Hi Lena, next project: a six-axis arm that takes mouse cages off a tunnel washer and sets them down again, with its own gripper for a row of five. The buyers are public universities and research institutes whose staff now lift thousands of cages a day. They buy by tender. Every figure we quote gets checked at acceptance, and price decides between bidders who pass. They also want cables and crash stops to be replaceable on site with the base still bolted down. Plan on 1,000 arms a year and a works cost under 15,000 dollars without the controller, which is a separate cabinet.

Ratings: 35 kg payload including the tool, and 1,813 mm reach to the wrist centre. The three big axes need at least 150°/s and the wrist axes 300°/s. The base must swing through 300°, and the wrist must tilt 90° each way with the gripper on. Keep arm, gripper and cages under 300 kg, because many wash rooms are upstairs. The foot goes on existing floor plates with four M16 anchors on a 300 mm square, and the tool face is ISO 9409-1-50-4-M6. Cages come open side down, side by side at 184 mm pitch. Each is 180 wide, 272 long and 130 high with a 30 mm rim, weighs about 0.4 kg, and varies a little in length. Set them down within ±3 mm, and never drop them if power or air fails. Sites have air at 0.5 MPa.

It's hot and wet in there, with detergent about: IP67 for forearm and wrist, IP54 for the rest. We're an ordinary machine builder with machining, gear cutting, sheet metal, welding, painting and assembly. Foundries, forges, moulders, heat treaters, electronics houses and drive suppliers are all within reach.

---

**What the cages and the tender ask of the axes**

1. There are two load cases. One is the rated 35 kg, or about 345 N, near the flange. The other is the cage row, which is light but long: about 14 kg with gripper (estimate), its middle 673 mm from the flange and 773 mm from the J5 axis. The first sizes the drives, the second decides how much play they may have.

2. Reach is 150 + 790 + √(150² + 860²) = 1,813 mm. J2 stands 150 mm in front of J1. With J2 on the J1 axis the links would have to be 150 mm longer, which adds 345 × 0.15 = 52 N m at J2 from the payload alone.

3. The lower arm stands on one side of the turret, with the J2 motor opposite. A fork with a second bearing would be stiffer, but the second leg would stand where the motor is. The reducers' own main bearings therefore carry the arm.

**Keeping 300 kg and the shoulder torque**

4. Base and turret are cast iron, as their weight loads no lifting axis. The lower arm, elbow and forearm castings are aluminium A356. The arm casting alone, about 17 kg (estimate), would gain some 29 kg in iron. That would take 262 kg to 291 and leave 9 kg for the others in iron.

5. Torque needed against rated torque, with the 35 kg centred on the flange's axis, 0.30 m from the J5 axis, and link weights estimated:

| Axis | Needed, N m | Given, N m |
|---|---|---|
| J1 | acceleration only; about 260 kg m² stretched out | 980, peak 1,960: 7.5 rad/s² |
| J2 | 345 × 1.96 + 660 for the links = 1,340 | 12 × 156 × 0.85 = 1,590 |
| J3 | 345 × 1.17 + 150 = 555 | 5.5 × 175 × 0.8 = 770 |
| J4 | 345 × 0.30 + 4 for the wrist = 108; cage row with gripper, centre of gravity 0.6 m out: 14 × 9.81 × 0.6 + 4 = 86 | 1.8 × 71 × 0.92 = 117 |
| J5 | the same | 1.8 × 100 × 0.66 = 119 |
| J6 | 14 × 9.81 × 0.07 = 10 | 70; its reducer bears 78 |

J1's motor could give 12 × 134 × 0.8 = 1,290 N m, so its reducer sets the 980.

**Where the price goes: four bought reducers, not six**

6. J1, J2, J3 and J6 use bought cycloidal reducers with main bearings. J1 and J3 are hollow for the cables, so their motors stand aside and drive through a spur pair.

7. J4 could have a fifth reducer, a hollow one. The cost aim decides for three spur stages, 71 to 1, as we cut gears anyway. The price is play. At 0.03 mm a mesh the last stage gives 0.03/54 rad and all three about 2.6 arcmin, or 0.94 mm at the end of the row. Flanks are therefore ground after hardening. Two preloaded 32010 taper bearings carry the spindle.

8. Both wrist motors sit inside the forearm. At the elbow they would balance better, but their shafts would fill the spindle's 32 mm bore, which the cables need. J5 takes a 2:1 spur pair and a 50:1 hypoid set. The wrist is carried on one side by a crossed roller bearing, which leaves the other side free.

**Gripping five cages that differ in length**

9. Five separate grippers would need fingers in the 4 mm gaps between cages. Instead, two long bars press on the ends of the rims. Two 25 mm cylinders push the far bar to its end stop with 490 N and so place the row. Two 20 mm cylinders push the near bar with 310 N, or 62 N a cage, and have 5.5 mm of stroke to spare. Foam pads even out the lengths.

10. The valve has two solenoids and stays where it was last switched. A check valve at its inlet keeps the air in.

11. The side beams are folded 1.52 mm stainless channels. A bar in the root of each takes its moment into a 19 mm aluminium head plate.

**Water, cables and crashes**

12. Motors and encoders are sealed themselves, so their covers need only shed splashes. The wrist's gear chamber has a gasket under a 3.4 mm cover, with 19 screws 28 to 38 mm apart to press it all round.

13. The harness runs through J1, loops outside to the J2 axis, climbs inside the lower arm and passes through J3. A second harness passes J4, so the forearm's can be changed by itself. J1 turns 170° each way over about 0.35 m of free length, some 490° a metre. Loose fine-stranded cores in a limp sleeve are taken to bear 500; with cables and hoses among them that is unproven, so a twisting test must show their life. Tool air and signals go round the wrist in a conduit, and a rotary feed-through serves J6.

14. J1's stop is a 20 mm pin that bends in a crash and lifts out. J2 and J3 have rubber-sleeved pins that can be driven out through their screw holes.

**Making 1,000 a year**

- Three iron and seven aluminium castings are sand-cast; this volume doesn't call for permanent moulds of such cored shapes. They need draft, cores with openings, and machined faces that can be reached from few sides.
- Gears are turned, hobbed, case-hardened and ground. One motor pinion serves J4, J5 and J6.
- Flat covers, brackets and the connector plate are laser-cut. Brackets have one bend. The round arm covers are spun.
- Gripper bars are sawn from flat stock. Pads and gaskets are die-cut.
- Encoder caps are injection-moulded, six an arm.
- Bought: motors, reducers, hypoid and bevel sets, bearings, seals, air parts, connectors.

**Assembly and service**

1. Bolt the J1 reducer into the base, then the turret on top.
2. Fit the J2 reducer, both motors and the lower arm.
3. Build the elbow on a bench and hang it on the arm.
4. Build the gear case, grinding the spacer between its taper bearings to the gauged gap. Bolt it on, then the forearm.
5. Build and shim the wrist on a bench with its motors and plugged harness, and bolt it on.
6. Thread the main harness from the elbow down to the base, clamp it and close the covers of turret, arm and elbow.
7. Fit feed-through, head plate and tool lines, then the J4 motor beside these lines, the rest of the gripper and the last covers. Fill oil and grease and set each axis's zero with a two-pin gauge.

For service, the harness comes out the same way, with the base on its anchors.

**Check against the brief**

- Payload 35 kg: the drives of J1, J2, J3 and J6 hold it by calculation, with its centre on the flange's axis and within 200 mm of the flange. For J4 and J5 this isn't shown, as their 8 and 10% in hand rest on estimated efficiencies; measure these before release. Farther out, J4 and J5 limit it. Castings and wrist bearings are to be tested under that load.
- Reach 1,813 mm: met.
- Speeds: the motors reach 180, 180, 200, 350, 350 and 400°/s. J3 and J5 come closest to their limit, at 5,830 of 6,000 rpm. With full load at full stretch it is to be tested: at 150°/s J2 then asks for 1,340 × 2.62 / 0.85 = 4.1 kW of a 2.7 kW motor, which it can give only for short moves. J3, J4 and J5 also pass their motors' rated power then. The heating of all four over a full cycle must be worked out first; any that overheats must be larger.
- Base swing 300°: met, 340°.
- Tilt ±90° with gripper: met, ±105°. The joint itself can do ±140°, but the wide head plate would meet the forearm, so the controller's limit for J5 is set to ±105° with this gripper.
- Under 300 kg: met at an estimated 262 kg; weigh the first unit.
- Foot, tool face, cage pitch and 0.5 MPa air: met, with anchor holes 300 mm apart, four M6 on a 50 mm circle, 184 mm, and grip forces reckoned at 0.5 MPa.
- Placing within ±3 mm: to be tested. The play in J4's meshes gives about ±0.5 mm and the hypoid set's 0.05/35 rad about ±0.9 mm; reducers and bending add to that, as does the J4 spline's play if the nut's clamping slips. The whole sum, with the beams' bow under the grip, has yet to be worked out.
- No dropped cages: not met yet, as it depends on how slowly the air leaks. Before release, both bars must get springs that hold them shut without air. Their force and place have still to be worked out. The near cylinders open their bar with only 236 N, and the springs must stay well below that; but if they are weak, the pads relax and the shortest cages slip first. On the guide pins a spring would have 22 mm of length, and only 12 with the bars open. The model doesn't have these springs yet. Once they are in, the grip is to be tested with the air off, with short cages in the row.
- IP67: missed by the forearm as drawn, which is open through the spindle's 32 mm bore to the J4 motor box and its notch. A seal in the turning bore would crowd the cables' twist into a short length. Instead the bore's rear end needs a hood fixed to the elbow, with a seal round cables and hose where they are clamped. The model doesn't have these yet; then test. IP54: to be tested.
- Heat and detergent: not shown. The gripper's aluminium bars and the steel tool flange are bare, and the cap screws and stop pins only blackened, so all of these need a resistant finish; the buyer must name detergent and temperature.
- Cables and stops replaceable on site: met.
- Volume: the processes suit 1,000 a year.
- Cost: not costed, so the 15,000 dollars aren't shown; the parts list must be priced before release. The J4 gear train, the shared small motor and pinion, sand casting and flat sheet parts serve it.

Weak spots: the hypoid pinion's core is only 14.7 mm thick, and its fatigue at the thread's root is still to be calculated. The turret's joint between J2 drum and skirt carries J1's torque and is a heavy section, so the first casting should be cut open there. The twisting harness is a wearing part.

design.py (build123d, millimetres) builds the pieces and their assembly, and ends with product, the parts list, where each made piece names the folder of its shop programs. Its other words: bodies: what moves as one, the first standing still; joins: how the copies of a body hold; joints: a tree, each at 0 in the pose drawn; stops: copies that meet at the end of a range; couples: gears, screws, belts and cables; order: each copy with the way it comes from, and how far; show: about six seconds of the product at work; stands: false if it is held, hung or bolted down; mounted: what a wall, door or bench holds; yearly: how many are made in a year; spec: the ratings, loads, sizes and flows of such a product; drives: what moves each axis; tools: tool points with their payload; harnesses: wires and cables with their ends, holds and runs, cut to length. Part 1 of 5:

FILE: design.py
"""Six-axis cage handling arm: 35 kg payload, 1,813 mm reach, with a clamping frame for five cages.

Each link is drawn in its own frame: x forward, y left, z up, with the lower arm upright and the forearm level.
Across an axis, points are (y, z) for "x", (x, z) for "y" and (x, y) for "z".
Round pieces stand on their own z axis, at the levels that they have in their link.
"""
import math
from bisect import bisect
from collections import namedtuple
from functools import cache
from itertools import accumulate

from build123d import *


# ---------------------------------------------------------------- how sizes are written

BACKLASH = 0.015

# A machined feature, from where the tool enters to its floor. Milled: face, pocket, bore, seat (a bore that fits), groove (behind a seat's mouth), spot, drill, tap, ream.
# In a drill jig: pilot (a plain hole), jig (a tapped hole), port (a passage for oil or grease with a tapped mouth), gauge (a reamed hole).
Cut = namedtuple("Cut", "name kind axis start end d points mouth", defaults=[45])  # mouth: the angle of a bore's lead-in
Bolts = namedtuple("Bolts", "standard d length axis head face points washer", defaults=[(0, 0)])  # a set of screws: the level under their heads, and the tapped face
Turned = namedtuple("Turned", "outer inner ramps", defaults=[(), (0, 0)])  # level, diameter, level, diameter ... level; the length of a seal's ramp at each end
Teeth = namedtuple("Teeth", "module count start end backlash", defaults=[BACKLASH])
Ring = namedtuple("Ring", "bore outer width")
Key = namedtuple("Key", "shaft width height start end")
Diamond = namedtuple("Diamond", "d length land")  # a locating pin whose head is relieved to two lands of that width
Dish = namedtuple("Dish", "rim circle mouth crown height hole")
Reducer = namedtuple("Reducer", "flange circle body carrier front flange_front flange_back length face_seal")
Motor = namedtuple("Motor", "side flange pilot pilot_h circle hole shaft shoulder shaft_end key end_screw stator brake socket")
Angled = namedtuple("Angled", "plug flange shell height mouth")
Bulkhead = namedtuple("Bulkhead", "at length holes cutout pins")
AirCylinder = namedtuple("AirCylinder", "bore stroke spare")  # spare: the stroke that is left with the cages gripped

CAP, BUTTON, SUNK = "ISO4762", "ISO7380", "ISO10642"
PITCH = {2.5: 0.45, 3: 0.5, 4: 0.7, 5: 0.8, 6: 1, 8: 1.25, 9: 0.5, 10: 1.5, 12: 1.75, 14: 1, 16: 2, 20: 1.5, 25: 1.5}
CLEARANCE = {2.5: 2.9, 3: 3.4, 4: 4.5, 5: 5.5, 6: 6.6, 8: 9, 10: 11, 12: 13.5}
HEAD = {2.5: 4.5, 3: 5.5, 4: 7, 5: 8.5, 6: 10, 8: 13, 10: 16, 12: 18}
BUTTON_HEAD = {3: 5.7, 4: 7.6, 5: 9.5, 6: 10.5}
HEX_KEY = {2.5: 2, 3: 2.5, 4: 3, 5: 4, 6: 5, 8: 6, 10: 8, 12: 10}
SMALL_HEX_KEY = {3: 2, 4: 2.5, 5: 3, 6: 4, 8: 5}
DRAFT = 1.2
SLOPE = math.tan(math.radians(DRAFT))
LEAD_IN = 0.4
O_RING_MOUTH = 30
MOUTHS = {45: LEAD_IN, O_RING_MOUTH: 1.2}  # how far a lead-in of each angle opens its bore
RAMP = 1 / 3  # the slope that lifts a seal's lip onto its land, DIN 3760
DRILL_POINT, JIG_DRILL_POINT, JIG_KINDS = 140, 118, ("pilot", "jig", "port", "gauge")
CUP_GRIP, BEARING_PLAY = 0.02, 0.01  # outer rings are pressed into N7 seats, or slide into H7; journals are m5
DIAMOND_PLAY, DIAMOND_GRIP = 0.02, 0.02  # off a diamond pin's head, and off the H7 hole for its shank, so that it can't turn
PILOT_PLAY = 0.12  # pilots over 100 across are milled, not bored
PILOT_BACKLASH = 0.07  # off each gear of a pair that such a pilot centres: play and run-out close the centres by 0.145 at most, which leaves 0.03 of the mesh's 0.14


def polar(radius, angle, centre=(0, 0)):
    return centre[0] + radius * math.cos(math.radians(angle)), centre[1] + radius * math.sin(math.radians(angle))


def circle_of(count, d, centre=(0, 0), turn=0):
    """A bolt circle whose holes straddle the direction turn."""
    return [polar(d / 2, turn + (k + 0.5) * 360 / count, centre) for k in range(count)]


def grid(us, vs):
    return [(u, v) for u in us for v in vs]


def box(u0, u1, v0, v1, radius=0):
    return [(u0, v0, radius), (u1, v0, radius), (u1, v1, radius), (u0, v1, radius)]


def bearing_to(a, b):
    return math.degrees(math.atan2(b[1] - a[1], b[0] - a[0]))


def inset(corners, by):
    """The outline that lies so far inside a counter-clockwise one."""
    moved = []
    for a, b, c in zip(corners[-1:] + corners[:-1], corners, corners[1:] + corners[:1]):
        bend = (bearing_to(b, c) - bearing_to(a, b) + 180) % 360 - 180
        at = polar(by / math.cos(math.radians(bend / 2)), bearing_to(a, b) + 90 + bend / 2, b)
        moved.append((*at, max(b[2] - math.copysign(1, bend) * by, 0) if b[2] else 0))
    return moved


def centres(a, b):
    return a.module * (a.count + b.count) / 2


def between(a, to_a, b, to_b):
    """The shaft that lies to_a from a and to_b from b, on the right of the line from a to b."""
    span = math.dist(a, b)
    return polar(to_a, bearing_to(a, b) - math.degrees(math.acos((to_a**2 + span**2 - to_b**2) / (2 * to_a * span))), a)


def meshed(a, at_a, turn_a, b, at_b):
    """How gear b is turned when gear a is turned by turn_a."""
    line = bearing_to(at_a, at_b)
    return line + 180 - (180 - (line - turn_a) * a.count) / b.count


def way_of(start, end):
    return 1 if end > start else -1


def tapped(name, bolts, through=None):
    way, pitch = way_of(bolts.head, bolts.face), PITCH[bolts.d]
    end = bolts.head + way * bolts.length if through is None else through
    return Cut(name, "tap", bolts.axis, bolts.face, end + way * math.ceil(2 * pitch + 0.1), bolts.d, bolts.points)


def cleared(name, bolts, start, end):
    return Cut(name, "drill", bolts.axis, start, end + way_of(start, end), CLEARANCE[bolts.d], bolts.points)


def seated(name, bolts, start, d=None):
    return Cut(name, "spot", bolts.axis, start, bolts.head, d or HEAD[bolts.d] + 1, bolts.points)


def sealing_face(port):
    """The spot face under an oil plug's sealing ring."""
    return Cut(f"{port.name} seat", "spot", port.axis, port.start - 5 * way_of(port.start, port.end), port.start, 18, port.points)


def gauge(joint, axis, start, way, at):
    """One of a joint's two zero holes: a gauge with two pins enters both only while the joint stands at zero"""
    return Cut(f"{joint} zero hole", "gauge", axis, start, start + way * 6, 5, [at])


def circlip_groove(clip, axis, at, face):
    """The groove of a DIN 472 ring, whose loaded flank lies at face."""
    return Cut("circlip groove", "groove", axis, face, face + clip.width + 0.1, clip.outer, [at])


def end_thread(level, way):
    """For the screw that holds a small gear on its shaft."""
    return Cut("end screw", "tap", "z", level, level + way * 9.5, 3, CENTRE)


def upright(cuts):
    return [cut._replace(axis="z") for cut in cuts]


CENTRE = [(0, 0)]

# ---------------------------------------------------------------- axes and pose

J2_AT = (150, 525)
LOWER_ARM = 790
J4_AT = (0, 150)
FOREARM = 860
WRIST_LENGTH = 100
LEAN, DIP, ROLL, BEND = 14.5, 10.5, 90, 90  # lower arm from upright, forearm from level, J4, J5
TWIST = -90 - DIP  # J6 holds the cages level

# ---------------------------------------------------------------- bought drive units

LARGE_MOTOR = Motor(130, 12, 110, 5, 145, 9, 24, 6, 30, Key(24, 8, 7, 8, 28), 8, 140, 46, Angled("M23 6", 28, 25, 15.5, 26))
MEDIUM_MOTOR = Motor(90, 10, 80, 3, 100, 6.6, 16, 4, 22, Key(16, 5, 5, 5, 21), 6, 106, 34, Angled("M17 6", 24, 20, 15, 22))
SMALL_MOTOR = Motor(60, 8, 50, 3, 70, 4.5, 9, 8, 23.5, Key(9, 3, 3, 10, 20), 3, 92, 28, Angled("M12 power 6", 20, 16, 12, 16))
J1_REDUCER = Reducer(222, 206, 190, 170, -4, -22, -40, 72, 122)
J2_REDUCER = Reducer(238, 221, 202, 170, -15, -32, -54, 88, 60)
J3_REDUCER = Reducer(200, 186, 172, 132, -4, -18, -34, 62, 78)
J6_REDUCER = Reducer(86, 75, 62, 56, -1, -5, -17, 53, 0)
O_RING_CORD, O_RING_GROOVE = 3, (2.4, 4)
ENCODER_D, ENCODER_POSTS, ENCODER_LIFT, BOARD_T, BOARD_HOLE = 44, [(-17, 0), (17, 0)], 5, 1.6, 2.7
CAP_D, CAP_H, CAP_WALL, CAP_BOSS = 54, 20, 2, 5.4
CAP_GAP = 0.25  # under the cap's rim, so that its bosses always clamp the board; the O-ring closes it
CAP_O_RING, CAP_GROOVE = (50, 2), (1.3, 2.7)
CAP_PAD, CAP_PAD_W, CAP_PORT_Z = 29, 15, 12.5  # the flat that carries the encoder's socket
CAP_PORT = Cut("socket thread", "jig", "y", CAP_PAD, CAP_PAD - 7, 9, [(0, CAP_PORT_Z)])
ENCODER_MOUTH = 9
ENCODER_BOLTS = Bolts(CAP, 2.5, 20, "z", CAP_GAP + CAP_H, ENCODER_LIFT, ENCODER_POSTS, (6, 1))

# ---------------------------------------------------------------- cable brackets and clips

BRACKET_T, BRACKET_R, BRACKET_FOOT, BRACKET_W, FINGER_W = 4.76, 7, 30, 28, 16
SHORT_FINGER, LONG_FINGER, BASE_FINGER, WRIST_FINGER = [40], [108], [120, 193], [202]  # the heights of the clips' screws; each finger ends round
BRACKET_SHOULDER, BRACKET_HOLES = 16, [(23, -7), (23, 7)]
BASE_BUNDLE, ARM_BUNDLE, FOREARM_BUNDLE, TOOL_BUNDLE = 19, 15, 9, 6  # the bores of the rubber-lined clips, DIN 3016-1
CLIP_WALL, CLIP_W, CLIP_TAB, CLIP_TAB_T, CLIP_REACH = 2.5, 15, 12, 2.4, 7
CLIP_BOLT = Bolts(BUTTON, 5, 10, "z", CLIP_TAB_T, 0, CENTRE)
# In the lower arm each clip stands on a spacer, on a strap that reaches out from a clamp ring.
STRAP, STRAP_T, STRAP_HOLES, STRAP_CLIP, CLIP_SPACER = box(-9, 42, -6, 6, 5), BRACKET_T, grid((-4, 4), (0,)), (36, 0), Ring(5.3, 10, 9)
STRAP_BOLTS, STRAP_CLIP_BOLT = Bolts(BUTTON, 4, 8, "z", STRAP_T, 0, STRAP_HOLES), CLIP_BOLT._replace(length=16)
STRAP_CUTS = [Cut("clip screw", "jig", "z", 0, STRAP_T + 2, CLIP_BOLT.d, [STRAP_CLIP]), Cut("screw holes", "pilot", "z", 0, STRAP_T + 1, CLEARANCE[STRAP_BOLTS.d], STRAP_HOLES)]


def finger_cuts(finger):
    return [Cut("clip screws", "jig", "x", 0, BRACKET_T + 2, CLIP_BOLT.d, grid((0,), finger))]


def strap_radius(ring):
    return (ring.bore + ring.outer) / 4


def strap_threads(ring, turn):
    return [Cut("strap screws", "jig", "z", 0, ring.width + 2, STRAP_BOLTS.d, [polar(strap_radius(ring) + u, turn) for u, _ in STRAP_HOLES])]


def foot_middle(axis, at, level, turn, way=1):
    return polar(BRACKET_FOOT / 2, turn, at)


def bracket_bolts(axis, at, level, turn, way=1):
    points = [polar(math.hypot(*p), turn + bearing_to((0, 0), p), at) for p in BRACKET_HOLES]
    return Bolts(CAP, 4, 10, axis, level + way * BRACKET_T, level, points)


# ---------------------------------------------------------------- base and J1

FOOT, FOOT_H, ANCHORS = 343, 24, grid((-150, 150), (-150, 150))
BASE_TOP, BASE_PARTING = 328, -4
J1_FACE = 334
J1_SEAT, J1_FLOOR = J1_FACE + J1_REDUCER.flange_back, J1_FACE - J1_REDUCER.length - 3
BASE_COLUMN = [(0, 10, 0), (166, 10, 0), (165, 20, 0), (149, 32, 14), (142, 276, 10), (129, 286, 6), (128, 332, 0), (0, 332, 0)]
BASE_ROOM = [(0, -4, 0), (140, -4, 0), (133, 243, 30), (28, 243, 4), (28, 263, 0), (91, 263, 4), (91, 298, 0), (109, 298, 4), (109, 332, 0), (0, 332, 0)]
PLATE_X = -212  # the connector plate's seat
BASE_BOX, BASE_BOX_H, BASE_WINDOW = box(-217.5, -90, -104, 104, 10), 174, box(-84, 84, 28, 156, 12)
EYE_X, EYE_Y, EYES = 134, 66, [(1, 254), (-1, 218)]  # side and height
EYE_RIB, RIB_TOP = box(90, 143, EYE_Y - 26, EYE_Y + 26, 9), 278
STOP_AT, STOP_Z, STOP_FLOOR = (152, 0), 262, 212
STOP_RIB = [(110, -28, 0), (180, -28, 26), (180, 28, 26), (110, 28, 0)]
STOP_PIN = Turned((STOP_FLOOR, 19.97, 312))  # the dog bends it at 30 kN, which takes up the blow; it lifts out to be renewed
J1_SEAL = Ring(60, 80, 8)
J1_CASE_BOLTS = Bolts(CAP, 8, 35, "z", J1_FACE + J1_REDUCER.flange_front, J1_SEAT, circle_of(16, J1_REDUCER.circle))
PLATE_T, PLATE = 6.35, box(-98, 98, 14, 170, 8)
PLATE_BOLTS = Bolts(CAP, 5, 16, "x", PLATE_X - PLATE_T, PLATE_X, grid((-88, 0, 88), (21, 163)))
# Bulkhead housings to EN 175301-801: size 16 B with pins for the motors, size 10 B with socket contacts for the signals. Neither takes the other's plug.
POWER_INLET = Bulkhead((38, 62), 93, grid((-51.5, 51.5), (-16, 16)), (86, 36), grid([7.5 * (k - 4.5) for k in range(10)], (-12, -4, 4, 12)))
SIGNAL_INLET = Bulkhead((38, 122), 73, grid((-41.5, 41.5), (-16, 16)), (66, 36), grid([7 * (k - 3) for k in range(7)], [5 * (k - 2.5) for k in range(6)]))
INLETS = [POWER_INLET, SIGNAL_INLET]
SOCKET_BOLTS = Bolts(CAP, 4, 10, "x", PLATE_X - PLATE_T - 5, PLATE_X - PLATE_T, [(inlet.at[0] + u, inlet.at[1] + v) for inlet in INLETS for u, v in inlet.holes])
BATTERY_AT, BATTERY_SIDE, BATTERY_DEPTH, BATTERY_HOLE = (-58, 108), 74, 72, 20
BATTERY_BOLTS = SOCKET_BOLTS._replace(points=[(BATTERY_AT[0], BATTERY_AT[1] + v) for v in (-43, 43)])
AIR_INLET, AIR_INLET_D = (-62, 44), 14
EARTH_CONTACT = (39.5, 0)  # at the end of the power insert; it stands higher than the pins, so it makes first and breaks last
EARTH_BAR_AT, EARTH_BAR, EARTH_BAR_T = (-41, 130), box(-37, 37, -4.5, 4.5), 10
EARTH_WAYS, EARTH_BAR_HOLES = grid([6.5 * (k - 3.5) for k in range(8)], (0,)), grid((-31, 31), (0,))
EARTH_BOLTS = Bolts(CAP, 5, 16, "x", PLATE_X + EARTH_BAR_T, PLATE_X, [(EARTH_BAR_AT[0] + u, EARTH_BAR_AT[1]) for u, _ in EARTH_BAR_HOLES])  # they bond the bar to the frame
BASE_BRACKET = ("x", (-12, 68), PLATE_X, 180)
BASE_BRACKET_BOLTS = bracket_bolts(*BASE_BRACKET)
# J1 runs in an oil bath: it is filled on the turret, above the spur gears, and drained here, under the reducer.
J1_DRAIN = Cut("oil drain", "port", "y", 140, 92, 6, [(0, J1_FLOOR + 2)])
BASE_CLAMPS = grid((-156, 156), (-118, 118))  # hold the casting on the mill's table
BASE_CLAMPING = [Cut("clamp screw seats", "pilot", "z", BASE_PARTING, 5, 14, BASE_CLAMPS), Cut("clamp holes", "pilot", "z", BASE_PARTING, FOOT_H + 1, 6.6, BASE_CLAMPS)]
BASE_CUTS = [
    Cut("foot", "face", "z", BASE_PARTING, 0, 0, box(-222, 184, -175, 175)),
    Cut("anchor holes", "pilot", "z", BASE_PARTING, FOOT_H + 2, 18, ANCHORS),
    Cut("top", "face", "z", BASE_TOP + 4, BASE_TOP, 0, box(-132, 132, -132, 132)),
    Cut("reducer seat", "bore", "z", BASE_TOP, J1_SEAT, J1_REDUCER.flange + 4, CENTRE),
    Cut("reducer pilot", "bore", "z", J1_SEAT, J1_FLOOR, J1_REDUCER.body + PILOT_PLAY, CENTRE, O_RING_MOUTH),
    Cut("seal seat", "seat", "z", J1_FLOOR, J1_FLOOR - J1_SEAL.width, J1_SEAL.outer, CENTRE),
    Cut("tube passage", "bore", "z", J1_FLOOR - J1_SEAL.width, 241, 64, CENTRE),
    Cut("anchor seats", "spot", "z", FOOT_H + 1, FOOT_H - 2, 34, ANCHORS),
    Cut("stop pin face", "spot", "z", STOP_Z + 18, STOP_Z, 24, [STOP_AT]),
    Cut("stop pin seat", "ream", "z", STOP_Z, STOP_FLOOR, 20, [STOP_AT]),
    tapped("reducer screws", J1_CASE_BOLTS),
    *[Cut("plate seat", "pocket", "z", start, BASE_BOX_H / 2, 0, box(PLATE_X - 22, PLATE_X, -116, 116, 10)) for start in (0, BASE_BOX_H)],
    *[Cut("eyebolt seat", "pocket", "z", RIB_TOP + 8, z - 19, 0, box(s * EYE_X, s * (EYE_X + 22), s * 36, s * 100, 10)) for s, z in EYES],
    Cut("oil drain seat", "pocket", "z", RIB_TOP + 8, J1_FLOOR - 8, 0, box(-38, 38, J1_DRAIN.start, J1_DRAIN.start + 22, 10)),
    tapped("plate screws", PLATE_BOLTS)._replace(kind="jig"),
    *[Cut("eyebolt", "jig", "x", s * EYE_X, s * (EYE_X - 31), 16, [(s * EYE_Y, z)]) for s, z in EYES],
    *BASE_CLAMPING,
    J1_DRAIN,
    gauge("J1", "x", 128.5, -1, (0, 320)),
]

J1_RATIO = 119  # of the reducer; its spur stage makes it 134
J1_WHEEL, J1_PINION = Teeth(2, 54, 346, 364, PILOT_BACKLASH), Teeth(2, 48, 20, 38, PILOT_BACKLASH)
J1_MOTOR_AT, DECK = (0, centres(J1_WHEEL, J1_PINION)), 384
J1_INPUT = Turned((-70, 90, -44, 100, -28, 90, 12, 69.98, 16), (-70, 62, 16))
J1_CARRIER_BORE = (-70, 90.1, -44.1, 100.2, -27.9, 90.1, 0)
J1_WHEEL_BLANK = Turned((346, 112, 364), (346, 70, 364))
J1_PINION_BLANK = Turned((6, 44, 20, 100, 38), (6, 24, 30.5, 36, 38))
J1_WHEEL_BOLTS = Bolts(CAP, 4, 25, "z", J1_WHEEL.end, J1_WHEEL.start, circle_of(6, 80))
J1_TUBE = Turned((238, 60, 370, 60.06, 380), (238, 54, 380), (6, 0))

# ---------------------------------------------------------------- turret and J2

TURRET_PARTING = -25
TURRET_UNDER, DISC_TOP, DISC_R = 331, 364, 128
DISC_LUG = [(-40, 120, 0), (-150, 72, 30), (-171, 20, 30), (-173, TURRET_PARTING, 0), (-170, -52, 20), (-70, -106, 0)]
DISC_NOSE = [(90, -88, 0), (131, TURRET_PARTING, 0), (127, 28, 0), (60, 40, 0)]
DISC_SECTION = [(TURRET_PARTING, 325.2, 0), (135, 328.6, 0), (135, 360.5, 0), (TURRET_PARTING, DISC_TOP, 0), (-113, 362, 0), (-113, 327.2, 0)]
# The dog is let into the turret and bolted on, so that the turret lies flat on the mill
DOG_X, DOG_T, DOG_HALF, DOG_TOP, DOG_EAR, DOG_TIP = -STOP_AT[0], 25.4, 33, 335, 320, 291
DOG_SIDE = [(8, DOG_TIP, 3), (14, DOG_EAR, 3), (DOG_HALF, DOG_EAR, 3), (DOG_HALF, DOG_TOP, 0)]
DOG = DOG_SIDE + [(-y, z, radius) for y, z, radius in DOG_SIDE[::-1]]
DOG_BOLTS = Bolts(CAP, 12, 40, "z", 360, DOG_TOP, grid((DOG_X,), (-22, 22)))
DOG_CUTS = [tapped("screws", DOG_BOLTS)._replace(kind="jig")]
POST_AT, POST_SEAT = (-48, -98), 360  # the stop pin on the lower arm lands on the end of this post, 2 degrees behind J2's range
STOP_POST = Turned((340, 16.04, POST_SEAT, 26, 456))
DECK_BLOCK, DECK_END = box(-70, 70, 325.6, 391, 5), 171
DECK_BOWL, DECK_BOWL_AT = [(0, 320, 0), (92, 320, 0), (136, 374, 0), (136, 395, 0), (0, 395, 0)], (0, 60)
GEAR_HUMP, GEAR_HUMP_END = box(-68, 68, 340, 390, 14), -64
WALL = [(-103, 345, 0), (190, 345, 0), (248, 384, 30), (248, 625, 30), (-83, 625, 26), (-83, 560, 20), (-103, 512, 20)]
WALL_T = 13
DRUM_R, DRUM_END = 136, -110
SKIRT = [(30, 327, 0), (170, 327, 10), (262, 450, 0), (30, 470, 0)]
# J1's torque passes from the drum into the disc through the skirt's solid front, and through a haunch where the disc's nose meets the wall
SKIRT_POCKET = [(46, DISC_TOP, 10), (116, DISC_TOP, 14), (116, 430, 10), (46, 446, 10)]
HAUNCH_ROWS = [(TURRET_PARTING, 327, 379, 168, 34), (-18, 327.5, 368, 141, 14), (-3, 328, 362, 128, 3)]  # level, bottom, top, front, corner radius
HAUNCH = [(y, [(60, low, 0), (front, low, 0), (front, top, radius), (60, top, 0)]) for y, low, top, front, radius in HAUNCH_ROWS]
WINDOW = box(-60, 10, 392, 500, 20)
GEAR_ROOM = [(0, 312, 0), (54, 312, 0), (54, 366, 4), (23, 366, 0), (23, 400, 0), (0, 400, 0)]  # as cored
COVER_EARS = [(100, 634), (257, 500), (-92, 430), (-92, 496)]
COVER_TABS = [box(88, 112, 612, 643, 9), box(236, 266, 488, 512, 9), box(-101, -70, 418, 442, 9), box(-101, -70, 484, 508, 9)]
J2_FACE, J2_MOTOR_Y = -125, -15
J2_SEAT, J2_FLOOR = J2_FACE - J2_REDUCER.flange_back, J2_FACE + J2_REDUCER.length + 2
J2_RATIO = 156
J2_INPUT = Turned((6, 40, 44, 26, 100), (6, 24, 30.5, 9, 90, 14, 100))
J2_CARRIER_BORE = (-86, 42, -64, 26.2, 0)
J1_CARRIER_BOLTS = Bolts(CAP, 10, 40, "z", 358, J1_FACE, [polar(75, middle + step) for middle in (18, 162, 257) for step in (-15, 0, 15)])
J1_MOTOR_BOLTS = Bolts(CAP, 8, 25, "z", DECK + LARGE_MOTOR.flange, DECK, circle_of(4, LARGE_MOTOR.circle, J1_MOTOR_AT))
J2_CASE_BOLTS = Bolts(CAP, 10, 40, "y", J2_FACE - J2_REDUCER.flange_front, J2_SEAT, circle_of(16, J2_REDUCER.circle, J2_AT))
J2_MOTOR_BOLTS = Bolts(CAP, 8, 22, "y", J2_MOTOR_Y + LARGE_MOTOR.flange, J2_MOTOR_Y, circle_of(4, LARGE_MOTOR.circle, J2_AT))
J2_INPUT_BOLT = Bolts(CAP, 8, 75, "z", 90, LARGE_MOTOR.shaft_end, CENTRE)
TURRET_COVER_BOLTS = Bolts(CAP, 6, 16, "y", TURRET_PARTING + 7, TURRET_PARTING, COVER_EARS)
DECK_BRACKET, DISC_BRACKET = ("z", (17, 22), DECK, 0), ("z", (-55, -75), 360, 160)
TURRET_PORTS = [Cut("grease inlet", "port", "x", J2_AT[0] + DRUM_R, J2_AT[0] + 98, 6, [(J2_FLOOR - 1, J2_AT[1])]),
                Cut("grease vent", "port", "z", J2_AT[1] + DRUM_R - 1, J2_AT[1] + 96, 6, [(J2_AT[0] + 16, J2_FLOOR - 1)])]
J1_FILLER = Cut("oil filler", "port", "y", DECK_END - 2, DECK_END - 15, 6, [(0, 372)])
J1_LEVEL = Cut("oil level", "port", "x", -64, -38, 6, [(138, 351)])  # J1 is filled until oil shows here, at the spur gears' lower edge
TURRET_CLAMPING = [Cut("disc clamp holes", "pilot", "z", 366, 320, 6.6, [(-110, 50), (112, 24), (-120, -62), (-20, -98)]),
                   Cut("wall clamp holes", "pilot", "y", TURRET_PARTING, -46, 6.6, [(-62, 600), (0, 600), (-74, 500), (84, 392)])]
TURRET_CUTS = [
    Cut("underside", "face", "z", 325, TURRET_UNDER, 0, box(-176, 180, -116, 174)),
    Cut("carrier pilot", "bore", "z", TURRET_UNDER, J1_FACE, J1_REDUCER.carrier + PILOT_PLAY, CENTRE),
    Cut("gear room", "bore", "z", J1_FACE, 370, 116, CENTRE),
    Cut("tube seat", "seat", "z", 370, 380, 60, CENTRE),
    Cut("cable way", "bore", "z", 380, 393, 54, CENTRE),
    cleared("carrier screws", J1_CARRIER_BOLTS, J1_FACE, J1_CARRIER_BOLTS.head),
    Cut("dog seat", "pocket", "z", TURRET_UNDER, DOG_TOP, 0, box(DOG_X - 32, DOG_X + 21, -DOG_HALF - 0.1, DOG_HALF + 0.1, 7)),
    Cut("oil level seat", "pocket", "z", TURRET_UNDER, 361, 0, box(J1_LEVEL.start - 22, J1_LEVEL.start, 118, 158, 10)),
    cleared("dog screws", DOG_BOLTS, DOG_TOP, DOG_BOLTS.head),
    Cut("J1 motor seat", "pocket", "z", 393, DECK, 0, box(-75, 75, 0, 182, 10)),
    Cut("J1 motor pilot", "bore", "z", DECK, 341, LARGE_MOTOR.pilot, [J1_MOTOR_AT]),
    seated("carrier screw seats", J1_CARRIER_BOLTS, 393, 18),
    Cut("bracket seat", "spot", "z", 393, DISC_BRACKET[2], 44, [foot_middle(*DISC_BRACKET)]),
    seated("dog screw seats", DOG_BOLTS, DISC_TOP + 1),
    Cut("stop post face", "spot", "z", DISC_TOP + 1, POST_SEAT, 28, [POST_AT]),
    Cut("stop post seat", "ream", "z", POST_SEAT, STOP_POST.outer[0] - 1, 16, [POST_AT]),
    tapped("J1 motor screws", J1_MOTOR_BOLTS),
    tapped("deck bracket screws", bracket_bolts(*DECK_BRACKET)),
    tapped("disc bracket screws", bracket_bolts(*DISC_BRACKET)),
    Cut("drum rim", "face", "y", DRUM_END - 4, DRUM_END, 0, box(-70, 288, 324, 664)),
    Cut("reducer seat", "bore", "y", DRUM_END, J2_SEAT, J2_REDUCER.flange + 4, [J2_AT]),
    Cut("reducer pilot", "bore", "y", J2_SEAT, J2_FLOOR, J2_REDUCER.body + PILOT_PLAY, [J2_AT], O_RING_MOUTH),
    tapped("reducer screws", J2_CASE_BOLTS),
    Cut("J2 motor seat", "pocket", "y", J2_MOTOR_Y + 4, J2_MOTOR_Y, 0, box(74, 226, 449, 601, 10)),
    Cut("J2 motor pilot", "bore", "y", J2_MOTOR_Y, J2_FLOOR - 1, LARGE_MOTOR.pilot, [J2_AT]),
    tapped("J2 motor screws", J2_MOTOR_BOLTS),
    tapped("cover screws", TURRET_COVER_BOLTS, TURRET_PARTING - WALL_T),
    *TURRET_PORTS,
    sealing_face(J1_FILLER),
    J1_FILLER,
    J1_LEVEL,
    gauge("J1", "x", 129.5, -1, (0, 340)),
    gauge("J2", "x", J2_AT[0] + DRUM_R - 1.5, -1, (-103, J2_AT[1])),
    *TURRET_CLAMPING,
]

COVER_WALL = 4.5
TURRET_COVER = [(TURRET_PARTING - 3, box(-83, 248, 382, 625, 26)), (160, box(-78, 243, 387, 620, 30)), (200, box(-32, 216, 408, 590, 28))]
TURRET_COVER_EDGES = (22, 16)
TURRET_COVER_BAND, TURRET_COVER_BAND_END = box(-85.5, -78, 410, 508, 2), 20  # joins the two rear ears
TURRET_COVER_SLOT = box(23, 31, 468, 504, 3.5)  # a cored vent
TURRET_COVER_NOTCH = [(-88, 376, 0), (77, 376, 0), (77, 406, 0), (-67, 406, 0), (-67, 392, 0), (-88, 392, 0)]  # over the J1 motor's deck
TURRET_COVER_CUTS = [
    Cut("rim", "face", "y", TURRET_PARTING - 3, TURRET_PARTING, 0, box(-110, 270, 378, 652)),
    cleared("screw holes", TURRET_COVER_BOLTS, TURRET_PARTING, TURRET_COVER_BOLTS.head),
]

# ---------------------------------------------------------------- lower arm

ARM_PARTING, ARM_WALL = -152, 11
# along the arm, rear and front edge, inner and outer side (to the right), fullness
ARM_ROWS = [(0, -117, 117, 116, 198, 5), (120, -103, 103, 117, 197, 5), (205, -88, 88, 119, 196, 5),
            (290, -81, 81, 119, 196, 5), (420, -79, 79, 119, 197, 5), (540, -80, 80, 119, 198, 5), (660, -80, 80, 116, 194, 5),
            (LOWER_ARM, -78, 78, 108, 176, 5)]
HUB_R, HEAD_R = 118, 79
HUB_INNER, HUB_FLOOR, HUB_OUTER, HUB_MOUTH = -112, -143, -202, 164
HEAD_INNER, HEAD_FLOOR, HEAD_OUTER, HEAD_MOUTH = -104, -122, -178, 120
J3_FACE = -107
HEAD_AT = (0, LOWER_ARM)
CORE_HOLES, CORE_HOLE_D, PLUG_SEAT = [(0, z) for z in (274, 437, 600)], 30, -121
HUB_ROOM = [(0, -185, 0), (103, -185, 10), (103, HUB_FLOOR - 3, 12), (0, HUB_FLOOR - 3, 0)]
J3_SEAL = Ring(45, 62, 8)
J2_CLAMP_RING, J3_CLAMP_RING = Ring(118, 162, 4.76), Ring(86, 119, 4.76)  # steel under the heads of the class 12.9 screws
HUB_STRAP, HEAD_STRAP = (J2_CLAMP_RING, 90), (J3_CLAMP_RING, 270)  # both point into the hollow of the arm
J2_CARRIER_BOLTS = Bolts(CAP, 12, 40, "y", HUB_FLOOR - J2_CLAMP_RING.width, J2_FACE, circle_of(12, 140))
J3_CARRIER_HOLES, J2_DOWEL_AT, J3_DOWEL_X = circle_of(12, 104), (70, 0), 52
J3_CARRIER_BOLTS = Bolts(CAP, 8, 35, "y", HEAD_FLOOR - J3_CLAMP_RING.width, J3_FACE, [(x, z + LOWER_ARM) for x, z in J3_CARRIER_HOLES])
J3_RANGE, OVERTRAVEL = (-190, 75), 2
# Each stop is a steel pin in a rubber sleeve, seated in a boss that joins both walls of the arm. The drives' peaks, 14 kN at J2 and 13 kN at J3, leave the pins straight.
# In a crash their necks bend, at 56 and 37 kN, before the seats yield; a bent pin is driven out through its screw's hole
J2_STOP_AT, J3_STOP_AT = (0, 203), (-50, 679)
STOP_SEAT_D, STOP_SEAT_FLOOR, STOP_BOSS_D, STOP_COVE = 32, -173, 52, 4
J2_BUFFER, J3_BUFFER, J2_STOP_NECK = Ring(42, 54, 25), Ring(20, 32, 22), 22
J2_STOP_PIN = Turned((STOP_SEAT_FLOOR, STOP_SEAT_D - 0.03, PLUG_SEAT + 2 * STOP_COVE + 0.5, J2_BUFFER.bore, PLUG_SEAT + J2_BUFFER.width))
J3_STOP_PIN = Turned((STOP_SEAT_FLOOR, STOP_SEAT_D - 0.03, PLUG_SEAT + STOP_COVE, J3_BUFFER.bore, PLUG_SEAT + STOP_COVE + J3_BUFFER.width))
J3_STOP_BOSS = [(-90, 653, 0), (-24, 653, 26), (-24, 692, 20), (-36, 708, 0), (-36, 722, 0), (-90, 722, 0)]
STOP_BOLTS = Bolts(CAP, 8, 25, "y", STOP_SEAT_FLOOR - 11, STOP_SEAT_FLOOR, [J2_STOP_AT, J3_STOP_AT])
DISH_T, DISH_R = 1.9, 8
HUB_DISH, HEAD_DISH = Dish(200, 184, 164, 96, 22, 40.5), Dish(150, 137, 120, 84, 16, 0)
GLAND_SEAT = HUB_OUTER - HUB_DISH.height - DISH_T
HUB_COVER_BOLTS = Bolts(BUTTON, 5, 12, "y", HUB_OUTER - DISH_T, HUB_OUTER, circle_of(6, HUB_DISH.circle))
HEAD_COVER_BOLTS = Bolts(BUTTON, 5, 12, "y", HEAD_OUTER - DISH_T, HEAD_OUTER, circle_of(6, HEAD_DISH.circle, HEAD_AT))
BLANKING_BOLT = Bolts(CAP, 10, 10, "y", PLUG_SEAT, PLUG_SEAT - 0.01, [(48, 207)])  # closes the thread for an optional stop
ARM_VENT = Cut("vent", "port", "y", PLUG_SEAT, PLUG_SEAT - 14, 6, [(48, 150)])  # lets condensate out of the hollow arm
ARM_CUTS = [
    Cut("hub inner face", "pocket", "y", HUB_INNER + 4, HUB_INNER, 0, box(-120, 120, -120, 120, 110)),
    Cut("head inner face", "pocket", "y", HEAD_INNER + 4, HEAD_INNER, 0, box(-84, 84, LOWER_ARM - 84, LOWER_ARM + 84, 76)),
    Cut("J2 carrier pilot", "bore", "y", HUB_INNER, J2_FACE, J2_REDUCER.carrier + PILOT_PLAY, CENTRE),
    Cut("J3 carrier pilot", "bore", "y", HEAD_INNER, J3_FACE, J3_REDUCER.carrier + PILOT_PLAY, [HEAD_AT]),
    Cut("seal seat", "seat", "y", J3_FACE, J3_FACE - J3_SEAL.width, J3_SEAL.outer, [HEAD_AT]),
    Cut("tube passage", "bore", "y", J3_FACE - J3_SEAL.width, HEAD_FLOOR - 4, 48, [HEAD_AT]),
    Cut("plug seats", "spot", "y", PLUG_SEAT + 6, PLUG_SEAT, 36, CORE_HOLES),
    Cut("core holes", "bore", "y", PLUG_SEAT, PLUG_SEAT - 12, CORE_HOLE_D, CORE_HOLES),
    *[Cut("stop face", "bore", "y", PLUG_SEAT + 8, PLUG_SEAT, buffer.outer + 4, [at]) for buffer, at in zip((J2_BUFFER, J3_BUFFER), STOP_BOLTS.points)],
    Cut("stop pin seats", "seat", "y", PLUG_SEAT, STOP_SEAT_FLOOR, STOP_SEAT_D, STOP_BOLTS.points),
    Cut("blanking screw thread", "tap", "y", PLUG_SEAT, PLUG_SEAT - 14, 10, BLANKING_BOLT.points),
    seated("blanking screw seat", BLANKING_BOLT, PLUG_SEAT + 4, 18),
    Cut("vent seat", "spot", "y", PLUG_SEAT + 5, PLUG_SEAT, 22, ARM_VENT.points),
    Cut("J2 carrier dowel", "ream", "y", J2_FACE, J2_FACE - 12.5, 10, [J2_DOWEL_AT]),
    Cut("J3 carrier dowel", "ream", "y", J3_FACE, J3_FACE - 10.5, 8, [(J3_DOWEL_X, LOWER_ARM)]),
    cleared("J2 carrier screws", J2_CARRIER_BOLTS, J2_FACE, HUB_FLOOR - 3),
    cleared("J3 carrier screws", J3_CARRIER_BOLTS, J3_FACE, HEAD_FLOOR - 3),
    Cut("hub cover seat", "pocket", "y", HUB_OUTER - 4, HUB_OUTER, 0, box(-112, 112, -112, 112, 104)),
    Cut("head cover seat", "pocket", "y", HEAD_OUTER - 13, HEAD_OUTER, 0, box(-78, 78, LOWER_ARM - 78, LOWER_ARM + 78, 76)),
    Cut("hub well", "bore", "y", HUB_OUTER, HUB_FLOOR, HUB_MOUTH, CENTRE),
    Cut("head well", "bore", "y", HEAD_OUTER, HEAD_FLOOR, HEAD_MOUTH, [HEAD_AT]),
    seated("stop screw seats", STOP_BOLTS, HUB_OUTER + 4),
    cleared("stop screws", STOP_BOLTS, STOP_BOLTS.head, STOP_SEAT_FLOOR),
    tapped("hub cover screws", HUB_COVER_BOLTS),
    tapped("head cover screws", HEAD_COVER_BOLTS),
    ARM_VENT,
    gauge("J2", "x", HUB_R + 1, -1, (-123, 0)),
    gauge("J3", "x", -HEAD_R - 0.5, 1, (-113, LOWER_ARM)),
]

# ---------------------------------------------------------------- J3 and J4 gearing

J3_RATIO = 125
J3_WHEEL, J3_PINION = Teeth(1.5, 56, -40, -26, PILOT_BACKLASH), Teeth(1.5, 40, 18, 32, PILOT_BACKLASH)
J3_MOTOR_TURN, J3_MOTOR_Y = -72, -8
J3_MOTOR_AT = polar(centres(J3_WHEEL, J3_PINION), J3_MOTOR_TURN)
J3_INPUT = Turned((-71, 51.98, -67, 67, -38, 76, -24, 67, -2), (-71, 47, -2))
J3_CARRIER_BORE = (-60, 67.1, -38.1, 76.2, -23.9, 67.1, 0)
J3_WHEEL_BLANK = Turned((-40, 87, -26), (-40, 52, -26))
J3_PINION_BLANK = Turned((4, 32, 18, 63, 32), (4, 16, 22.5, 26, 32))
J3_WHEEL_BOLTS = Bolts(CAP, 3, 20, "y", J3_WHEEL.end, J3_WHEEL.start, circle_of(6, 60))
J3_TUBE = Turned((-121, 45, -20, 45.06, -12), (-121, 36, -12), (6, 0))

SMALL_PINION = Teeth(1, 20, 16, 24)  # on the J4, J5 and J6 motors
SMALL_PINION_BLANK = Turned((8, 16, 16, 22, 24), (8, 9, 24))
FIRST_WHEEL, FIRST_PINION = Teeth(1, 83, 153, 163), Teeth(1.25, 17, 163, 180)
SECOND_WHEEL, SECOND_PINION = Teeth(1.25, 69, 165, 179), Teeth(1.5, 17, 179, 211)
J4_WHEEL = Teeth(1.5, 72, 192, 210)
J4_MOTOR_AT, J4_MOTOR_X = (56, 150), 137
FIRST_AT = between(J4_AT, 68, J4_MOTOR_AT, centres(SMALL_PINION, FIRST_WHEEL))
SECOND_AT = between(J4_AT, centres(SECOND_PINION, J4_WHEEL), FIRST_AT, centres(FIRST_PINION, SECOND_WHEEL))
SHAFT_BEARING, SHAFT_REAR, SHAFT_FRONT = Ring(15, 35, 11), 150, 213  # NJ 202: each ring is pressed home by itself, and the shaft floats 0.3 between the ribs
FIRST_SHAFT = Turned((139.5, 15.01, 150, 17.9, 153, 18.02, 163, 23.75, 180, 17.9, 213, 15.01, 223.5))
SECOND_SHAFT = Turned((139.5, 15.01, 150, 17.9, 165, 18.02, 179, 28.5, 211, 17.9, 213, 15.01, 223.5))
FIRST_WHEEL_BLANK = Turned((153, 85, 163), (153, 18, 163))
SECOND_WHEEL_BLANK = Turned((165, 88.75, 179), (165, 18, 179))
J4_WHEEL_BLANK = Turned((189.5, 60, 192, 111, 210, 60, 212), (189.5, 44, 212))
FIRST_KEY, SECOND_KEY = Key(18, 6, 6, 152, 162), Key(18, 6, 6, 164, 178)
SPLINE, SPLINE_PLAY, SPLINE_RELIEF = Teeth(1, 46, 192, 202), 0.03, (43, 202, 212.5)  # an involute spline, centred on its tips; the hob runs out in the relief
TAPER_BEARING, TAPER_REAR, TAPER_FRONT = Ring(50, 80, 20), 232, 250  # 32010, back to back
# The spacer is turned 18.6 long. With both bearings seated in their case, the gap between the cones is gauged, 17.9 to 18.5,
# and the spacer's faces are ground to leave 0.02 to 0.05 of preload. The nut then clamps wheel, cones and spacer hard.
CONE_SPACER, SPACER_STOCK = Ring(50.1, 58, TAPER_FRONT - TAPER_REAR), 0.3
J4_SEAL, J4_REAR_SEAL, J4_NUT = Ring(90, 110, 12), Ring(38, 52, 7), Ring(40, 58, 9)  # the nut is a KM 8
SPINDLE_THREAD = (J4_NUT.bore, 1.5, 180, 190)
SPINDLE_FACE, SPINDLE_PILOT, SPINDLE_DOWEL = 288, 52, [(35, 0)]
SPINDLE = Turned((138, 38, 180, 40, 192, 48, 212.5, 50.02, 270, 90, SPINDLE_FACE, SPINDLE_PILOT - 0.03, 292), (138, 32, 292), (6, 6))
SPINDLE_BOLTS = Bolts(CAP, 8, 30, "x", SPINDLE_FACE + 20, SPINDLE_FACE, circle_of(8, 70), (16, 1.6))  # reached through the forearm, with the wrist off
SPINDLE_CUTS = upright([tapped("forearm screws", SPINDLE_BOLTS), Cut("dowel hole", "ream", "x", SPINDLE_FACE, SPINDLE_FACE - 8.5, 6, SPINDLE_DOWEL)])

# ---------------------------------------------------------------- elbow

ELBOW_PARTING, TUB_FLOOR, TUB_RIM, SHELF = -46, -30, 55, 100
TUB = [(-103, -143, 36), (112, -137, 24), (155.5, -66, 6), (155.5, 105, 4), (-103, 105, 96)]
TUB_ROOM = [(-92, -132, 28), (104, -126, 20), (127, -70, 20), (127, 90, 8), (-92, 90, 86)]
ELBOW_DRUM_R = 102
STOP_LUG, STOP_LUG_END = [(94, 15, 0), (135, 15, 4), (112, 56, 8), (80, 56, 0)], -108  # along and beside the line to the J3 buffer at each end of its way
J3_SEAT, J3_FLOOR = J3_FACE - J3_REDUCER.flange_back, J3_FACE + J3_REDUCER.length + 2
TOWER_FACE, TOWER_LEFT, TOWER_TOP = 150, 98, 222
TOWER = [(ELBOW_PARTING, -72, 0), (60, -69, 0), (101, -30, 20), (101, 224, 12), (ELBOW_PARTING, 227.5, 0), (-67, 222, 8), (-67, 30, 20)]
TOWER_PLAN = [(131, ELBOW_PARTING, 0), (132, -70, 0), (155, -70, 0), (155.8, ELBOW_PARTING, 0), (152.5, 104, 0), (134.5, 104, 0)]
NOSE_END = 286
GEAR_CASE = [(TOWER_FACE - 3, box(-66, 98, 30, 221, 14)), (164, box(-65.5, 97.5, 30.5, 220, 15)), (178, box(-65, 96, 32, 217, 20)),
             (230, box(-63.5, 76, 48, 213.5, 44)), (246, box(-58, 60, 80, 208, 56))]
GEAR_CASE_NOSE = [(0, 190, 0), (63, 190, 0), (60, NOSE_END + 3, 0), (0, NOSE_END + 3, 0)]
GEAR_CASE_BORE = [(0, 205, 0), (37, 205, 0), (37, 229, 0), (32, 229, 0), (32, 253, 0), (37, 253, 0), (37, 277, 0), (52, 277, 0), (52, NOSE_END + 3, 0), (0, NOSE_END + 3, 0)]
GEAR_ROOMS = [(J4_AT, 118, SHAFT_FRONT), (FIRST_AT, 91, 167), (SECOND_AT, 95, 183), (J4_MOTOR_AT, 52, 169), (FIRST_AT, 44, 210), (SECOND_AT, 44, 210)]
GUSSET = [(TOWER_FACE - 3, [(-46, -70, 14), (92, -70, 44), (92, 70, 14), (-46, 70, 14)]), (228, [(-26, 32, 14), (72, 32, 24), (72, 90, 14), (-26, 90, 14)])]
GUSSET_ROOM = [(TOWER_FACE - 3, box(-22, 62, -46, 28, 14)), (200, box(-12, 52, 14, 26, 5))]
J3_CASE_BOLTS = Bolts(CAP, 6, 30, "y", J3_FACE - J3_REDUCER.flange_front, J3_SEAT, circle_of(16, J3_REDUCER.circle))
J3_MOTOR_BOLTS = Bolts(CAP, 6, 20, "y", J3_MOTOR_Y + MEDIUM_MOTOR.flange, J3_MOTOR_Y, circle_of(4, MEDIUM_MOTOR.circle, J3_MOTOR_AT, J3_MOTOR_TURN))
J4_MOTOR_BOLTS = Bolts(CAP, 4, 14, "x", J4_MOTOR_X - SMALL_MOTOR.flange, J4_MOTOR_X, circle_of(4, SMALL_MOTOR.circle, J4_MOTOR_AT))
GEAR_CASE_BOLTS = Bolts(CAP, 8, 30, "x", 166, TOWER_FACE, [(-52, 204), (84, 204), (84, 48), (-52, 44), (-33, -14), (76, -8)])
SCREW_RECESSES = [(240, box(-76, -42, 194, 228, 10)), (216, box(74, 108, 194, 228, 10)), (220, box(74, 108, 37, 59, 10)),
                  (222, box(-76, -42, 20, 54, 10)), (204, box(-58, -24, -66, -4, 10)), (208, box(66, 102, -66, 2, 10))]
GEAR_CASE_DOWELS, GEAR_CASE_DIAMOND = [(-56, 108), (88, 158)], Diamond(6, 16, 1)  # a round dowel places the case, and a diamond pin clocks it
ELBOW_COVER_BOLTS = Bolts(BUTTON, 5, 16, "y", TUB_RIM + 6, TUB_RIM, [(-85, -124), (102, -120), (121, 84), (-66, 64)])
BOX_T, BOX_R, BOX_REAR, BOX_RIGHT, BOX_RIGHT_END, BOX_LOW = 1.52, 2, -70, -58, 128, 104
BOX_NOTCH = (-14, 16, 132)  # the tool lines' way in: from, to, top
BOX_VENT_AT, BOX_VENT_D = (-44, 78), 12
BOX_TOP_BOLTS = Bolts(BUTTON, 4, 8, "z", TOWER_TOP + BOX_T, TOWER_TOP, [(142, 0), (142, 62)])
BOX_SIDE_BOLTS = Bolts(BUTTON, 4, 8, "y", TOWER_LEFT + BOX_T, TOWER_LEFT, [(142, 112), (142, 187)])
TUB_BRACKET, TOWER_BRACKET = ("y", (12, 17), J3_MOTOR_Y, J3_MOTOR_TURN + 90), ("x", (-23, 150), J4_MOTOR_X, 180, -1)
OUTLET_AT, OUTLET_D, OUTLET_H = (111, -2), 25, 34

# J3 runs in an oil bath, and is drained with the forearm pointing up.
ELBOW_PORTS = [Cut("oil drain", "jig", "x", -99.5, -83.5, 6, [(J3_FLOOR - 1, 0)]), Cut("oil filler", "jig", "z", SHELF - 1, 83.5, 6, [(0, J3_FLOOR - 1)])]
ELBOW_CUTS = [
    Cut("reducer seat", "spot", "y", STOP_LUG_END, J3_SEAT, 2 * ELBOW_DRUM_R + 2, CENTRE),
    Cut("reducer pilot", "bore", "y", J3_SEAT, J3_FLOOR, J3_REDUCER.body + PILOT_PLAY, CENTRE, O_RING_MOUTH),
    Cut("gear room", "bore", "y", J3_FLOOR, -20, 91, CENTRE),
    Cut("tube seat", "seat", "y", -20, -12, 45, CENTRE),
    Cut("cable way", "bore", "y", -12, -3, 36, CENTRE),
    tapped("reducer screws", J3_CASE_BOLTS),
    Cut("cover seat", "pocket", "y", TUB_RIM + 4, TUB_RIM, 0, box(-112, 131, -152, 116, 10)),
    Cut("J3 motor seat", "pocket", "y", J3_MOTOR_Y + 4, J3_MOTOR_Y, 0, [(*at, 10) for at in circle_of(4, 132, J3_MOTOR_AT, J3_MOTOR_TURN)]),
    Cut("J3 motor pilot", "seat", "y", J3_MOTOR_Y, -41, MEDIUM_MOTOR.pilot, [J3_MOTOR_AT]),
    Cut("bracket seat", "spot", "y", J3_MOTOR_Y + 4, J3_MOTOR_Y, 44, [foot_middle(*TUB_BRACKET)]),
    tapped("J3 motor screws", J3_MOTOR_BOLTS),
    tapped("cover screws", ELBOW_COVER_BOLTS),
    tapped("tub bracket screws", bracket_bolts(*TUB_BRACKET)),
    Cut("gear case seat", "face", "x", TOWER_FACE + 8, TOWER_FACE, 0, box(-70, 104, -84, 230)),
    Cut("bearing seats", "seat", "x", TOWER_FACE, SHAFT_REAR - SHAFT_BEARING.width, SHAFT_BEARING.outer - CUP_GRIP, [FIRST_AT, SECOND_AT]),
    Cut("inner ring reliefs", "spot", "x", 139, 138, 28, [FIRST_AT, SECOND_AT]),
    Cut("seal seat", "seat", "x", TOWER_FACE, TOWER_FACE - J4_REAR_SEAL.width, J4_REAR_SEAL.outer, [J4_AT]),
    Cut("spindle passage", "bore", "x", TOWER_FACE - J4_REAR_SEAL.width, 128, 43, [J4_AT]),
    Cut("J4 motor pilot", "seat", "x", TOWER_FACE, 129, SMALL_MOTOR.pilot, [J4_MOTOR_AT]),
    Cut("dowel hole", "ream", "x", TOWER_FACE, TOWER_FACE - 8.5, 6, GEAR_CASE_DOWELS[:1]),
    Cut("diamond pin hole", "ream", "x", TOWER_FACE, TOWER_FACE - 8.5, GEAR_CASE_DIAMOND.d - DIAMOND_GRIP, GEAR_CASE_DOWELS[1:]),
    tapped("gear case screws", GEAR_CASE_BOLTS, 125),
    Cut("J4 motor seat", "pocket", "x", 128, J4_MOTOR_X, 0, box(24, 112, 118, 182, 7)),
    Cut("bracket seat", "spot", "x", 128, J4_MOTOR_X, 44, [foot_middle(*TOWER_BRACKET)]),
    tapped("tower bracket screws", bracket_bolts(*TOWER_BRACKET)),
    tapped("J4 motor screws", J4_MOTOR_BOLTS),
    Cut("shelf", "pocket", "z", SHELF + 6, SHELF, 0, box(-60, 128, -112, 68, 10)),
    Cut("cable window", "pocket", "z", SHELF, 72, 0, box(-46, 46, -8, 42, 16)),
    Cut("tower top", "face", "z", TOWER_TOP + 7, TOWER_TOP, 0, box(126, 154, -70, 104)),
    tapped("box top screws", BOX_TOP_BOLTS),
    Cut("tower side", "face", "y", TOWER_LEFT + 4, TOWER_LEFT, 0, box(126, 158, -44, 230)),
    tapped("box side screws", BOX_SIDE_BOLTS),
    *[sealing_face(port) for port in ELBOW_PORTS],
    *ELBOW_PORTS,
    Cut("water drain", "pilot", "z", -142, -128, 6, [(-56, -22)]),
    gauge("J3", "x", -ELBOW_DRUM_R, 1, (-66, 0)),
]
GEAR_CASE_PORTS = [Cut("grease inlet", "port", "y", 95, 79, 6, [(163, 123)]), Cut("grease vent", "port", "y", -66, -52, 6, [(160, 160)])]
GEAR_CASE_CUTS = [
    Cut("joint face", "face", "x", TOWER_FACE - 3, TOWER_FACE, 0, box(-70, 102, -74, 224)),
    Cut("bearing bosses", "spot", "x", SHAFT_FRONT - 4, SHAFT_FRONT, 38, [FIRST_AT, SECOND_AT]),
    Cut("bearing seats", "seat", "x", SHAFT_FRONT, SHAFT_FRONT + SHAFT_BEARING.width, SHAFT_BEARING.outer - CUP_GRIP, [FIRST_AT, SECOND_AT]),
    Cut("inner ring reliefs", "spot", "x", 224, 225, 28, [FIRST_AT, SECOND_AT]),
    Cut("rear cup seat", "seat", "x", SHAFT_FRONT, TAPER_REAR, TAPER_BEARING.outer - CUP_GRIP, [J4_AT]),
    Cut("spindle passage", "bore", "x", TAPER_REAR, TAPER_FRONT + 4, 70, [J4_AT]),
    Cut("dowel holes", "ream", "x", TOWER_FACE, TOWER_FACE + 8.5, 6, GEAR_CASE_DOWELS),
    cleared("screw holes", GEAR_CASE_BOLTS, TOWER_FACE, GEAR_CASE_BOLTS.head),
    Cut("nose", "face", "x", NOSE_END + 3, NOSE_END, 0, box(-62, 62, 88, 212)),
    Cut("seal seat", "bore", "x", NOSE_END, NOSE_END - J4_SEAL.width, J4_SEAL.outer, [J4_AT]),
    Cut("flange room", "bore", "x", NOSE_END - J4_SEAL.width, 268, 96, [J4_AT]),
    Cut("front cup seat", "seat", "x", 268, TAPER_FRONT, TAPER_BEARING.outer - CUP_GRIP, [J4_AT]),
    *[Cut("screw recess", "pocket", "x", top, GEAR_CASE_BOLTS.head, 0, recess) for top, recess in SCREW_RECESSES],
    Cut("nipple seat", "spot", "y", 99, GEAR_CASE_PORTS[0].start, 22, GEAR_CASE_PORTS[0].points),
    *GEAR_CASE_PORTS,
    gauge("J4", "z", J4_AT[1] + 61, -1, (262, 0)),
]
ELBOW_COVER_RIM = [(-100, -140, 34), (110, -134, 22), (130, -100, 10), (130, 98, 10), (-100, 98, 92)]
ELBOW_COVER = [
    (TUB_RIM - 3, [(-92, -70, 24), (-58, -133, 24), (80, -130, 24), (104, -62, 24), (84, 30, 24), (36, 93, 24), (-42, 78, 24), (-90, 14, 24)]),
    (132, [(-72, -56, 22), (-30, -128, 22), (70, -127, 22), (86, -62, 22), (58, 16, 22), (4, 72, 22), (-44, 66, 22), (-76, 8, 22)]),
    (160, [(-58, -48, 12), (-4, -112, 12), (52, -112, 12), (68, -62, 12), (50, -12, 12), (16, 0, 12), (-30, -6, 12), (-56, -22, 12)]),
]
ELBOW_COVER_EDGES = (16, 12)
ELBOW_COVER_CUTS = [
    Cut("rim", "face", "y", TUB_RIM - 3, TUB_RIM, 0, box(-104, 134, -144, 102)),
    cleared("screw holes", ELBOW_COVER_BOLTS, TUB_RIM, ELBOW_COVER_BOLTS.head),
    Cut("outlet thread", "tap", "y", TUB_RIM, ELBOW_COVER_BOLTS.head + 4, OUTLET_D, [OUTLET_AT]),
]

# ---------------------------------------------------------------- forearm, from the wrist centre

ROOT, WRIST_JOINT, FOREARM_WALL = SPINDLE_FACE - FOREARM, -180, 7
FOREARM_ROWS = [(ROOT - 3, -59, 59, -59, 59, 2), (-520, -58, 55, -56, 56, 2.1), (-460, -58, 51, -54, 54, 2.3), (-410, -80, 56, -57, 57, 3.2),
                (-370, -98, 65, -61, 61, 4.5), (-330, -105, 71, -64, 64, 5.5), (-250, -108, 68, -68, 68, 6), (WRIST_JOINT + 3, -108, 66, -70, 70, 6)]
ROOT_WALL, COLLAR = 23, 22
SEAM_Y, SEAM_START, SEAM_DEPTH = -76, -385, 1.2  # a groove along both flanks
HATCH_Y, HATCH_T = -104, 2.28
GASKET_T, GASKET_FITTED = 1, 0.8
HATCH, HATCH_WINDOW = box(-372, -212, -42, 42, 16), box(-360, -226, -28, 28, 12)
HATCH_BOLTS = Bolts(BUTTON, 4, 10, "y", HATCH_Y - GASKET_FITTED - HATCH_T, HATCH_Y, grid((-358, -292, -226), (-35, 35)))
GLAND_X, GLAND_Y = -478, -60
BREATHER_AT, BREATHER_Z, BREATHER_D = (-241, -27), -66, 20
MOTOR_PLATE, MOTOR_PLATE_T = box(-102, 50, -57, 57, 18), 10
WRIST_BOLTS = Bolts(CAP, 5, 25, "x", -166, WRIST_JOINT, grid((-68, -36, -4, 28), (-63.5, 63.5)))
FOREARM_CUTS = [
    Cut("hatch seat", "pocket", "y", HATCH_Y - 6, HATCH_Y, 0, box(-384, -211, -66, 66, 10)),
    tapped("hatch screws", HATCH_BOLTS),
    Cut("conduit seat", "spot", "y", GLAND_Y - 6, GLAND_Y, 38, [(GLAND_X, 0)]),
    Cut("conduit thread", "tap", "y", GLAND_Y, GLAND_Y + 16, 25, [(GLAND_X, 0)]),
    Cut("wrist face", "face", "x", WRIST_JOINT + 4, WRIST_JOINT, 0, box(-110, 68, -72, 72)),
    Cut("motor plate register", "pocket", "x", WRIST_JOINT, WRIST_JOINT - COLLAR - 2, 0, inset(MOTOR_PLATE, -0.05)),
    tapped("wrist screws", WRIST_BOLTS),
    Cut("root face", "face", "x", ROOT - 4, ROOT, 0, box(-62, 62, -62, 62)),
    Cut("spindle pilot", "seat", "x", ROOT, ROOT + ROOT_WALL + 1, SPINDLE_PILOT, CENTRE),
    Cut("screw seat", "groove", "x", SPINDLE_BOLTS.head - FOREARM, ROOT + ROOT_WALL + 1, 88, CENTRE),
    cleared("spindle screws", SPINDLE_BOLTS, ROOT, ROOT + ROOT_WALL),
    Cut("dowel hole", "ream", "x", ROOT, ROOT + 8.5, 6, SPINDLE_DOWEL),
    gauge("J4", "z", 58.5, -1, (ROOT + 10, 0)),
    Cut("breather seat", "spot", "z", BREATHER_Z - 4, BREATHER_Z, 32, [BREATHER_AT]),
    Cut("breather thread", "tap", "z", BREATHER_Z, BREATHER_Z + 9, BREATHER_D, [BREATHER_AT]),
]

# ---------------------------------------------------------------- J5 and J6 gearing

# J5: a spur pair, then a hypoid set whose pinion is a cylinder with one left-hand thread. Its core bends with 160 MPa at the rated torque, and 300 at the peak.
HYPOID_RATIO, HYPOID_MODULE, HYPOID_D, HYPOID_FLANKS = 50, 1.4, 17.5, (15, 25)
HYPOID_LEAD, HYPOID_TIP, HYPOID_ROOT = math.pi * HYPOID_MODULE, HYPOID_D / 2 + 0.8 * HYPOID_MODULE, HYPOID_D / 2 - HYPOID_MODULE
